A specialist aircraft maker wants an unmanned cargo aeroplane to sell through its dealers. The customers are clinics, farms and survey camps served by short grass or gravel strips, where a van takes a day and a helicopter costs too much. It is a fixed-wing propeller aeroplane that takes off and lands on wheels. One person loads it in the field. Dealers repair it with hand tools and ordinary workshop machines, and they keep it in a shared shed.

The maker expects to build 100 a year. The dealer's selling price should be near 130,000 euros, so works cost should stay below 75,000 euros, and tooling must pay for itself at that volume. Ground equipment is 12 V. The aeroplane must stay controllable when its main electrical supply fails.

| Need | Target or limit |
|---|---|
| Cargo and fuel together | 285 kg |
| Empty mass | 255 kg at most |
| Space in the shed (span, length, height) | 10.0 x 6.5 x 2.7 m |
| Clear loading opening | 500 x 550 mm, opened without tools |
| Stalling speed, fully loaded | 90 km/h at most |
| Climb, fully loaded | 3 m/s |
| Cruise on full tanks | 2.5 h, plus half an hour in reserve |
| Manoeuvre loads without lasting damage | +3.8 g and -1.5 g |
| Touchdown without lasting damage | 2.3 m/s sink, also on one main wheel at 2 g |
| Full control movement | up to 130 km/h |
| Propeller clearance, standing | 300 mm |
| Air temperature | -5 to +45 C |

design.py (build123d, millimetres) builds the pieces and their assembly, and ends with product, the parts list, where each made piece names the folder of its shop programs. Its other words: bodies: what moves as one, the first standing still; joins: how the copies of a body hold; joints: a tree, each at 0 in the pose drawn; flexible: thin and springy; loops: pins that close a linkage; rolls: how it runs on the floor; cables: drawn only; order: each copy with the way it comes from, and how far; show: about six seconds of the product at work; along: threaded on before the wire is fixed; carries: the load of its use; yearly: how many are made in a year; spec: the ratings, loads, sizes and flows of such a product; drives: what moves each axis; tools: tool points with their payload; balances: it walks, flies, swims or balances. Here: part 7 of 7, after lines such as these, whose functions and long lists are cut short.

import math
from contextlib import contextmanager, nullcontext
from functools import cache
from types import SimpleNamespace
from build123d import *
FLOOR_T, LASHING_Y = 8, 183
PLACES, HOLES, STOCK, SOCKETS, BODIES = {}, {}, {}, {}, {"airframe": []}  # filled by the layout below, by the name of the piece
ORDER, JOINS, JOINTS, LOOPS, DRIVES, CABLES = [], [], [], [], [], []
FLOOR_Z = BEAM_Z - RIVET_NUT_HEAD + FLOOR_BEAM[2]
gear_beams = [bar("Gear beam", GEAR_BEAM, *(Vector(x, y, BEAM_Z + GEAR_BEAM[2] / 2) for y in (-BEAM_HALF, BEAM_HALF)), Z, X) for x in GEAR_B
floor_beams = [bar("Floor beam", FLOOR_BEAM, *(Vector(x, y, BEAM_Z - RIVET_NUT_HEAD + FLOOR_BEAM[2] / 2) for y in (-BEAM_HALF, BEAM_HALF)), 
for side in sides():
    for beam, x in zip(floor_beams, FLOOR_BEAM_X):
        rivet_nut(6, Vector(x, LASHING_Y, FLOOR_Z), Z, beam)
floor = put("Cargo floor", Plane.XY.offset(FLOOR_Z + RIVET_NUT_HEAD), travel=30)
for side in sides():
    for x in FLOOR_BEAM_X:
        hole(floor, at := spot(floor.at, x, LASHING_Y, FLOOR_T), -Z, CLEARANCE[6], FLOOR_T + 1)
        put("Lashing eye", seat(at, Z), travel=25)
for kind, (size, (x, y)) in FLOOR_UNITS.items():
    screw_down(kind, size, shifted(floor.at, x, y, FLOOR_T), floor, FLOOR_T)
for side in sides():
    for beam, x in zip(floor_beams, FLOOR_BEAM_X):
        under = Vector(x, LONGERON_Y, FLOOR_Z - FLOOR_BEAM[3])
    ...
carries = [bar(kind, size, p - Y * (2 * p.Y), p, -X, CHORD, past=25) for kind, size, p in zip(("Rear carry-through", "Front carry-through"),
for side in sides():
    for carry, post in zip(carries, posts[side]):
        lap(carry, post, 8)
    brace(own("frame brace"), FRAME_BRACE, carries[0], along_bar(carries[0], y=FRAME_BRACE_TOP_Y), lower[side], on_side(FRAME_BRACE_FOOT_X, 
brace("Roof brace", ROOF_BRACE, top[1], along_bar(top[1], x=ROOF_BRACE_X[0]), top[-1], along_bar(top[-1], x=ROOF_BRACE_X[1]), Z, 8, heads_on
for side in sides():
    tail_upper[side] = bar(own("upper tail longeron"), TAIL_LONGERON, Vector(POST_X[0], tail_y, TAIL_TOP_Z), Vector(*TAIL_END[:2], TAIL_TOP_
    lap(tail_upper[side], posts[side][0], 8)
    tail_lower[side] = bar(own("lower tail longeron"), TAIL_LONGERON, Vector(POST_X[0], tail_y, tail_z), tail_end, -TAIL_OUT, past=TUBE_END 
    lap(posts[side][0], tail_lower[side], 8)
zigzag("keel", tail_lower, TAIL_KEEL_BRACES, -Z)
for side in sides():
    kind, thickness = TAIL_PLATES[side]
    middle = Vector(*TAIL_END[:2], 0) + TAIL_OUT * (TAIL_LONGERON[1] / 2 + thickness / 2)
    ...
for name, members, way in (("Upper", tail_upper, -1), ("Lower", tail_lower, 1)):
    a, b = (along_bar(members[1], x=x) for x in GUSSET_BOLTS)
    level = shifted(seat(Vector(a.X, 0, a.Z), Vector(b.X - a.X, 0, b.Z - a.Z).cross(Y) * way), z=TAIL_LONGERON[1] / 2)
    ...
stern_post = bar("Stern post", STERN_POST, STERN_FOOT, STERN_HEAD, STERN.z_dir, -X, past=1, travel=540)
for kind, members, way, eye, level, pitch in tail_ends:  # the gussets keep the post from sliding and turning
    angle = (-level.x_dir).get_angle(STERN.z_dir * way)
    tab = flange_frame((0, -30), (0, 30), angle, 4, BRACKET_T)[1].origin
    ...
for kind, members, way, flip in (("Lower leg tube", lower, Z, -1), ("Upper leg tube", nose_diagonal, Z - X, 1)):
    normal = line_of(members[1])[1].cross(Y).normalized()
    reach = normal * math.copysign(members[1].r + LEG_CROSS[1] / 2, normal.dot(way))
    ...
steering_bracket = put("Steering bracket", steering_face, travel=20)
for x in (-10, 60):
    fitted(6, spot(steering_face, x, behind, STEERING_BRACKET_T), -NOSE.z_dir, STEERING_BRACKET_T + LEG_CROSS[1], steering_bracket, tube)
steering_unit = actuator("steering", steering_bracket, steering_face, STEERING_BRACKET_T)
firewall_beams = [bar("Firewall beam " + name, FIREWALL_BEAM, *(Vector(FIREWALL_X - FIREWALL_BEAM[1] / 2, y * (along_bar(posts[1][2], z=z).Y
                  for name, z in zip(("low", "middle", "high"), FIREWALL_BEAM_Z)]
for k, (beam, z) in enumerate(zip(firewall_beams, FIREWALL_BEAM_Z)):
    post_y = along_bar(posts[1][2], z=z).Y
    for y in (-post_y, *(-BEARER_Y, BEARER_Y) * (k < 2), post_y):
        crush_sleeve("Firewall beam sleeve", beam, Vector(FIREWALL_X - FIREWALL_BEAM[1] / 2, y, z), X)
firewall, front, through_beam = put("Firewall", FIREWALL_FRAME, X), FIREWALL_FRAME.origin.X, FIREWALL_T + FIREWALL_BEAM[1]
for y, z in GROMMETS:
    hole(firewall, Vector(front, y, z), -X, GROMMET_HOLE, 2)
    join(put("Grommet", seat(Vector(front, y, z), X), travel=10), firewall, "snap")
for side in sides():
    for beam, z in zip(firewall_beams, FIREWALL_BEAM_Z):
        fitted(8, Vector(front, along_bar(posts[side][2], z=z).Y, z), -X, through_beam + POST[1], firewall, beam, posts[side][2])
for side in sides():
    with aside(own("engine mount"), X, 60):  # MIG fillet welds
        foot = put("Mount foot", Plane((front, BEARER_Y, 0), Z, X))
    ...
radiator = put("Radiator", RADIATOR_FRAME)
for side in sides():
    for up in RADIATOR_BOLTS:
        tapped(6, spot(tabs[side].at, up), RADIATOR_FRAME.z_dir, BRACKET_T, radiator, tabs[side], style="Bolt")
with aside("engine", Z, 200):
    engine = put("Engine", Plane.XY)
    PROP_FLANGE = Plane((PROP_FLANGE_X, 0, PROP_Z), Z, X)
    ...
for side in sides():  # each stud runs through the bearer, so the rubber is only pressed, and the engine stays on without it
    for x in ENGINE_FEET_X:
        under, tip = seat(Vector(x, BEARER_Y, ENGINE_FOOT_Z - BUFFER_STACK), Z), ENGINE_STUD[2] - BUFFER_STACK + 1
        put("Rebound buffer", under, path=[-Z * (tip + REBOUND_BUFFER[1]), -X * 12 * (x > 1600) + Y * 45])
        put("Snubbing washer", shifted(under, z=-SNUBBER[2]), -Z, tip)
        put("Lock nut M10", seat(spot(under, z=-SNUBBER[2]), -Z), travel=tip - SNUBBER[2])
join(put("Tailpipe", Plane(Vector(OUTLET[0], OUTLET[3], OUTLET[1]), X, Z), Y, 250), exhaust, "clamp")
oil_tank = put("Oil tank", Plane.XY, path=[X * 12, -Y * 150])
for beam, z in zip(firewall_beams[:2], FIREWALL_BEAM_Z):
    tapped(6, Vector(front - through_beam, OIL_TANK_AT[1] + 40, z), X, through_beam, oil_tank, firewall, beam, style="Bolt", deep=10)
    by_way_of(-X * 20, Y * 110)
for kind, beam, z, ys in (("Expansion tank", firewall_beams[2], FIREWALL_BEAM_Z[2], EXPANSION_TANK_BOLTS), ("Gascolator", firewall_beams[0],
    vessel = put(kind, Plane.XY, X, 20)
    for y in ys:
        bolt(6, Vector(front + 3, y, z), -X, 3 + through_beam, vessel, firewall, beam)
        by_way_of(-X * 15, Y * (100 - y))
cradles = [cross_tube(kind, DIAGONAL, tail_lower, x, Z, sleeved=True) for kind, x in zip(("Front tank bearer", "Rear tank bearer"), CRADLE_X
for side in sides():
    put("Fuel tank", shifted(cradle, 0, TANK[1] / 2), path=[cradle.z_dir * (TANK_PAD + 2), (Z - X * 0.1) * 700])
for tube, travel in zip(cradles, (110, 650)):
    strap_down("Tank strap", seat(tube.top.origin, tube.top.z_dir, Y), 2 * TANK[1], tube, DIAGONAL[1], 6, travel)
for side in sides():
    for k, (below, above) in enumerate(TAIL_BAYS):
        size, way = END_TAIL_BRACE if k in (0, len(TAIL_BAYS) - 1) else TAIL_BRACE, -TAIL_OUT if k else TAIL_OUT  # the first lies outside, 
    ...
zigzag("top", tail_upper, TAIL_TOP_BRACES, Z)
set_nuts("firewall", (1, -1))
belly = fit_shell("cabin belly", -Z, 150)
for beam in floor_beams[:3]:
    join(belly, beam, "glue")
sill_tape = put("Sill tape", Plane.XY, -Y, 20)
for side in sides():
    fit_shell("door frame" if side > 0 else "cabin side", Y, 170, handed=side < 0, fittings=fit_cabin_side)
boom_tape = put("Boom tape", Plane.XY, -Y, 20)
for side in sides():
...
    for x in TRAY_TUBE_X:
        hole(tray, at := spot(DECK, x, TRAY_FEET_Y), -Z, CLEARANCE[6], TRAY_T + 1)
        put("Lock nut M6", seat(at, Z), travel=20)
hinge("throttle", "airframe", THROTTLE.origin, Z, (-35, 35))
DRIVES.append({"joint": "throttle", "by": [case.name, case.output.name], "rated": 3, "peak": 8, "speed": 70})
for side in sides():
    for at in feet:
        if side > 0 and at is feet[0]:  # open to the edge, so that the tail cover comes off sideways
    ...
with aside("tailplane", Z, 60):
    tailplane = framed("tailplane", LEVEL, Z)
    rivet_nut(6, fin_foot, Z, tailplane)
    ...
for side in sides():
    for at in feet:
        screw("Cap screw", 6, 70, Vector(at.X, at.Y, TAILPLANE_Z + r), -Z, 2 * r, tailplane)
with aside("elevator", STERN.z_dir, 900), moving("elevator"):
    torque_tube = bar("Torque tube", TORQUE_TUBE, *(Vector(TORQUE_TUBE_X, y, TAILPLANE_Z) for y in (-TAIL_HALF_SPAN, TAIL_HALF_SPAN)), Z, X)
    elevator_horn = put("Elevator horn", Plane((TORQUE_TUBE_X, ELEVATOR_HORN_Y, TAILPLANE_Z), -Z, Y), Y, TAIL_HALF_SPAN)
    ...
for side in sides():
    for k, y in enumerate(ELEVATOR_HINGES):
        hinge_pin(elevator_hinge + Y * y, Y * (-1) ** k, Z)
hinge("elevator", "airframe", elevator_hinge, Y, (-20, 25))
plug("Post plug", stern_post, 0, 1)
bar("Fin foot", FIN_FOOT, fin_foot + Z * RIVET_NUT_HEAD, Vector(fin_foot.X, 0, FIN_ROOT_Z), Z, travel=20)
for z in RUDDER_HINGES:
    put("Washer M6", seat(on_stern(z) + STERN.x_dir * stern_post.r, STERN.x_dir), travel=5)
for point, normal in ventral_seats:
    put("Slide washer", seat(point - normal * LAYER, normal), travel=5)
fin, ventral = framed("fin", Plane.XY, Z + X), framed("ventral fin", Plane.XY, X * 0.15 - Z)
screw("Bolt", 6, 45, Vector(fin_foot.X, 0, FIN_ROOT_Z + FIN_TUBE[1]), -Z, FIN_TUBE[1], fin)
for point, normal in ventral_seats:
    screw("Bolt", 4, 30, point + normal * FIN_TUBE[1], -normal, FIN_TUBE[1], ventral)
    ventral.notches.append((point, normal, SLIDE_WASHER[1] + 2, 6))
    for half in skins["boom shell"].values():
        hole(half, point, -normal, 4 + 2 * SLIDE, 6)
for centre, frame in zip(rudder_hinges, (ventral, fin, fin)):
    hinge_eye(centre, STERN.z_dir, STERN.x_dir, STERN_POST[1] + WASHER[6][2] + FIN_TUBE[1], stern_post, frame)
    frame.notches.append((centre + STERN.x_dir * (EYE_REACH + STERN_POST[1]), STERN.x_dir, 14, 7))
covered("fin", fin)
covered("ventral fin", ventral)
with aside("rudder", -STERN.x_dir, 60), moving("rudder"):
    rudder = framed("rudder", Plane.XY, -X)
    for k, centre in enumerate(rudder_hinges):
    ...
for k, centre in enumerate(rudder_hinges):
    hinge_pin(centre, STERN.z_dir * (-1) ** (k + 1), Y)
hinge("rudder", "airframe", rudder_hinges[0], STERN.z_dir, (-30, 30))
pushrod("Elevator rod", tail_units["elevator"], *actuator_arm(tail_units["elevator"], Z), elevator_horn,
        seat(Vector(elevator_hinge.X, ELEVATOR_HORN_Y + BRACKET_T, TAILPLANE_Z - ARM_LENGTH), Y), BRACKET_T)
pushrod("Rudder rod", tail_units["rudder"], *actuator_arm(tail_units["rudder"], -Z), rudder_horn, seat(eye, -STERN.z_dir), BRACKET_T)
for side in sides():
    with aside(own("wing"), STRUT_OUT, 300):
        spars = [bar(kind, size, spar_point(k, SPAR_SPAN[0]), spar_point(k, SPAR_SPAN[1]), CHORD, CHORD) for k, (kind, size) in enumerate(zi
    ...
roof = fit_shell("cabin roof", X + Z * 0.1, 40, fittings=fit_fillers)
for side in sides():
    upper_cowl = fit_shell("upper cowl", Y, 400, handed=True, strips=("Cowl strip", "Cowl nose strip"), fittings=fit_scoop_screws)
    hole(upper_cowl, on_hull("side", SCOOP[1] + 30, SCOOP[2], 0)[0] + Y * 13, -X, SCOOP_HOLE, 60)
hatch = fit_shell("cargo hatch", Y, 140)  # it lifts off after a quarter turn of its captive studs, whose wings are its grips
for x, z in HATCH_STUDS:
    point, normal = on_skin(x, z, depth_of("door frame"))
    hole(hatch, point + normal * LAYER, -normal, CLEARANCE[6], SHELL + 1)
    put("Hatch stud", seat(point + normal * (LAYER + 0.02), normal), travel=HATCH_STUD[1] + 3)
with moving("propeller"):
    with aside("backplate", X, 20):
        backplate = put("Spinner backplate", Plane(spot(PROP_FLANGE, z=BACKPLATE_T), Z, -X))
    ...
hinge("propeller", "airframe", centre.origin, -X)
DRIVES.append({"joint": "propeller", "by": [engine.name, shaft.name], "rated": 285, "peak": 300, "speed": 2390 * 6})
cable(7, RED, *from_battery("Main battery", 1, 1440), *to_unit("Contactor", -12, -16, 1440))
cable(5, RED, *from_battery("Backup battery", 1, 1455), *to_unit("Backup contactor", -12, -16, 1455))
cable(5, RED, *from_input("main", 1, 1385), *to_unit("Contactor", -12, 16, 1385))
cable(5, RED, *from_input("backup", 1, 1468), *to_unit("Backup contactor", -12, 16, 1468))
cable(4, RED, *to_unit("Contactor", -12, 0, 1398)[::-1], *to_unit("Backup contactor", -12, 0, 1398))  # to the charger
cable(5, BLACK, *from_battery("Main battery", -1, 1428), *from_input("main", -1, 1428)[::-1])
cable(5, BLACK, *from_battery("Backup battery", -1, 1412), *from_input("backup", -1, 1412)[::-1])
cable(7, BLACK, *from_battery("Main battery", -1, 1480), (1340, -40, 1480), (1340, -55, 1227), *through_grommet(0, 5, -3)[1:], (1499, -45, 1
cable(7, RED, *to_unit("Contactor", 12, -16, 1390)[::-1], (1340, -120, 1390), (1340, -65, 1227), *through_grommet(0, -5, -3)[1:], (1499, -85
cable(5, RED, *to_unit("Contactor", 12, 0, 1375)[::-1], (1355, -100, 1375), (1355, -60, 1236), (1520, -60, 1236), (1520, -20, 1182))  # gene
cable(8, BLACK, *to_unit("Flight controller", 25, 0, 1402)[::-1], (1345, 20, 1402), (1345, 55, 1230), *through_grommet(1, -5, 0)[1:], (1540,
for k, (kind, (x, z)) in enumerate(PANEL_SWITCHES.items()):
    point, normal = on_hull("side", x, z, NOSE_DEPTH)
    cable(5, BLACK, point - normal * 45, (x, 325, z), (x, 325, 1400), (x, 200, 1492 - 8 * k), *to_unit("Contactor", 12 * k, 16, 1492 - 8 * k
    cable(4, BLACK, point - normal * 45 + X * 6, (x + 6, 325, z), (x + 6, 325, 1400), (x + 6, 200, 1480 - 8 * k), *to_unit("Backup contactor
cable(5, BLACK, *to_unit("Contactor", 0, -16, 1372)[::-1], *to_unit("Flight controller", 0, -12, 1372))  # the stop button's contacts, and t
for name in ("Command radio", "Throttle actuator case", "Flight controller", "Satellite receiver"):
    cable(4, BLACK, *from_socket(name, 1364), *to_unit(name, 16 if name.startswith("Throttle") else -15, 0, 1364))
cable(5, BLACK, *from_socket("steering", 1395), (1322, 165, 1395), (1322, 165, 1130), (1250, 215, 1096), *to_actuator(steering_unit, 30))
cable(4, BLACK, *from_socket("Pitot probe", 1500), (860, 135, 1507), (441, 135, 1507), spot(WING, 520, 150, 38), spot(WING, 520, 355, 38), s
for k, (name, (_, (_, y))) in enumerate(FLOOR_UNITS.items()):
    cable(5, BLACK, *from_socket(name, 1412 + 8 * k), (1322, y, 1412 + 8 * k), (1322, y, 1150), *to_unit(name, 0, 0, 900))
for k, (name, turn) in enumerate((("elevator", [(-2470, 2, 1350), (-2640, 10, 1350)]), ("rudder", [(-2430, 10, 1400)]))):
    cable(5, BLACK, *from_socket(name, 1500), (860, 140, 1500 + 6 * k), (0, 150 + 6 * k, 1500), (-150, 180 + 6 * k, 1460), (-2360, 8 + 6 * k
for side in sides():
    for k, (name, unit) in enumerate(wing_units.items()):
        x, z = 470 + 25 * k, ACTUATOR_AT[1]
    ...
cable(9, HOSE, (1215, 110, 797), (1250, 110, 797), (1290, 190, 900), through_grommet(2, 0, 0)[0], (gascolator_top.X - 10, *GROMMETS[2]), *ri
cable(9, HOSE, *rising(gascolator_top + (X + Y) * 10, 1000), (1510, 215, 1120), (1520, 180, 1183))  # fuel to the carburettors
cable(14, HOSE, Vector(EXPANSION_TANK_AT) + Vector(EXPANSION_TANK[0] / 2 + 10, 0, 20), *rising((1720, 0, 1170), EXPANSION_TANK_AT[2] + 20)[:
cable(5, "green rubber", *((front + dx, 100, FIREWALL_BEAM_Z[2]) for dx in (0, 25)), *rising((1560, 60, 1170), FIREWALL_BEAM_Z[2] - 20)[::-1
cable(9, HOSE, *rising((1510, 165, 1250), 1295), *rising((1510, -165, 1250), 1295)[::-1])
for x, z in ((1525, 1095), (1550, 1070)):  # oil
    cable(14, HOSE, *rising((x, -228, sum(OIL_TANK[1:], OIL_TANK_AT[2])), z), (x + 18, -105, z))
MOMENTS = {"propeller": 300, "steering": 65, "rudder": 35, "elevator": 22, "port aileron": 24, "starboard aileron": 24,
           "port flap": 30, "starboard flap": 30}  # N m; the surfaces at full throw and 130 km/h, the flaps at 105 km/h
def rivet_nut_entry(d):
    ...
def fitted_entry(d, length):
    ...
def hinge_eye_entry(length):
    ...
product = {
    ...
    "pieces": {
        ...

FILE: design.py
        "Cap screw M8x40": {"bought": "ISO4762 M8x40"},
        "Cap screw M8x80": {"bought": "ISO4762 M8x80"},
        "Cap screw M8x110": {"bought": "ISO4762 M8x110"},
        "Clinch nut M4": {"bought": "CLINCH M4"},
        "Fitted bolt M5x30": fitted_entry(5, 30),
        "Fitted bolt M5x40": fitted_entry(5, 40),
        "Fitted bolt M5x62": fitted_entry(5, 62),
        "Fitted bolt M6x36": fitted_entry(6, 36),
        "Fitted bolt M6x38": fitted_entry(6, 38),
        "Fitted bolt M6x42": fitted_entry(6, 42),
        "Fitted bolt M6x52": fitted_entry(6, 52),
        "Fitted bolt M6x54": fitted_entry(6, 54),
        "Fitted bolt M6x58": fitted_entry(6, 58),
        "Fitted bolt M6x66": fitted_entry(6, 66),
        "Fitted bolt M8x46": fitted_entry(8, 46),
        "Fitted bolt M8x50": fitted_entry(8, 50),
        "Fitted bolt M8x56": fitted_entry(8, 56),
        "Fitted bolt M8x68": fitted_entry(8, 68),
        "Fitted bolt M8x74": fitted_entry(8, 74),
        "Fitted bolt M8x76": fitted_entry(8, 76),
        "Fitted bolt M8x80": fitted_entry(8, 80),
        "Fitted bolt M8x82": fitted_entry(8, 82),
        "Fitted bolt M8x92": fitted_entry(8, 92),
        "Fitted bolt M8x110": fitted_entry(8, 110),
        "Fitted bolt M10x46": fitted_entry(10, 46),
        "Fitted bolt M10x50": fitted_entry(10, 50),
        "Fitted bolt M10x78": fitted_entry(10, 78),
        "Fitted bolt M10x84": fitted_entry(10, 84),
        "Fitted bolt M10x86": fitted_entry(10, 86),
        "Fitted bolt M10x102": fitted_entry(10, 102),
        "Fitted bolt M12x82": fitted_entry(12, 82),
        "Fitted bolt M12x106": fitted_entry(12, 106),
        "Fitted bolt M12x142": fitted_entry(12, 142),
        "Fitted bolt M12x250": fitted_entry(12, 250),
        "Hinge eye M6x30": hinge_eye_entry(30),
        "Hinge eye M6x40": hinge_eye_entry(40),
        "Hinge eye M6x50": hinge_eye_entry(50),
        "Hinge eye M6x60": hinge_eye_entry(60),
        "Lock nut M4": {"bought": "ISO10511 M4"},
        "Lock nut M5": {"bought": "ISO7040 M5"},
        "Lock nut M6": {"bought": "ISO7040 M6"},
        "Lock nut M8": {"bought": "ISO7040 M8"},
        "Lock nut M10": {"bought": "ISO7040 M10"},
        "Lock nut M12": {"bought": "ISO7040 M12"},
        "Lock nut M16": {"bought": "ISO7040 M16"},
        "Rivet nut M4": rivet_nut_entry(4),
        "Rivet nut M6": rivet_nut_entry(6),
        "Washer M6": {"bought": "ISO7089 M6"},
        "Washer M16": {"bought": "ISO7089 M16"},
    },
    "bodies": BODIES,
    "joins": JOINS,
    "joints": JOINTS,
    "loops": LOOPS,
    "drives": DRIVES,  # the brake cylinder's and the pads' strokes stay inside those units and have no joint
    # One 12 V rail with two feeds that share the power board. Main: the engine's 250 W generator and the 12 Ah battery, through a 40 A fuse, the contactor and a MOSFET that shuts off reverse current
    # on the power board. Backup: the 6 Ah battery, kept full by a 3 A charger, through its own 40 A fuse, contactor and MOSFET. Both contactors latch, so a
    # broken coil or lead opens neither. The master switch sets and resets each by a contact and a lead of its own; the stop button resets both likewise, and
    # grounds the ignition. Starter: 7 mm cables from the relay in the contactor. Each 4 or 5 mm cable from the board carries 12 V and CAN:
    # seven actuators and the brake cylinder (5 A peak, 7 A fuse each; drivers and encoders inside), throttle, fuel pump, flight controller,
    # radio, satellite receiver and pitot probe (to 1.3 A, 2 A fuse each). Engine speed, pressures and temperatures reach the flight controller in the 8 mm loom,
    # and the two fuel levels in 4 mm leads. Green leads bond both fillers, the frame and the engine; the bowser's lead is clipped to the tailpipe.
    "cables": CABLES,
    "order": ORDER,
    "balances": True,
    "rolls": {"along": [1, 0, 0], "wheels": [[name, f"Tyre-{k + 1}"] for k, name in enumerate(("port wheel", "starboard wheel", "nose wheel"))]},
    "carries": [{"on": [floor.name], "newtons": 2800}],
    "tools": [{"on": floor.name, "at": [600, 0, FLOOR_Z + FLOOR_T], "payload_kg": 285}],  # cargo and fuel together
    "show": [
        {"move": {"propeller": 1080, "throttle": 30, "port flap": 25, "starboard flap": 25, "steering": 25, "rudder": 30}, "seconds": 1.5, "steady": True},
        {"move": {"propeller": 2160, "steering": -25, "rudder": -30, "port aileron": -20, "starboard aileron": 15, "elevator": -20}, "seconds": 1.5, "steady": True},
        {"move": {"propeller": 3240, "steering": 0, "rudder": 0, "port aileron": 15, "starboard aileron": -20, "elevator": 25}, "seconds": 1.5, "steady": True},
        {"move": {"roll": 1500, "propeller": 4320, "port flap": 0, "starboard flap": 0, "port aileron": 0, "starboard aileron": 0, "elevator": 0}, "seconds": 1.5, "steady": True},
    ],
    "spec": {"grams": 255000, "size": [5790, 9000, 2395], "volts": 12,
             "loads": [{"joint": joint, "newton_metres": moment} for joint, moment in MOMENTS.items()]},
}
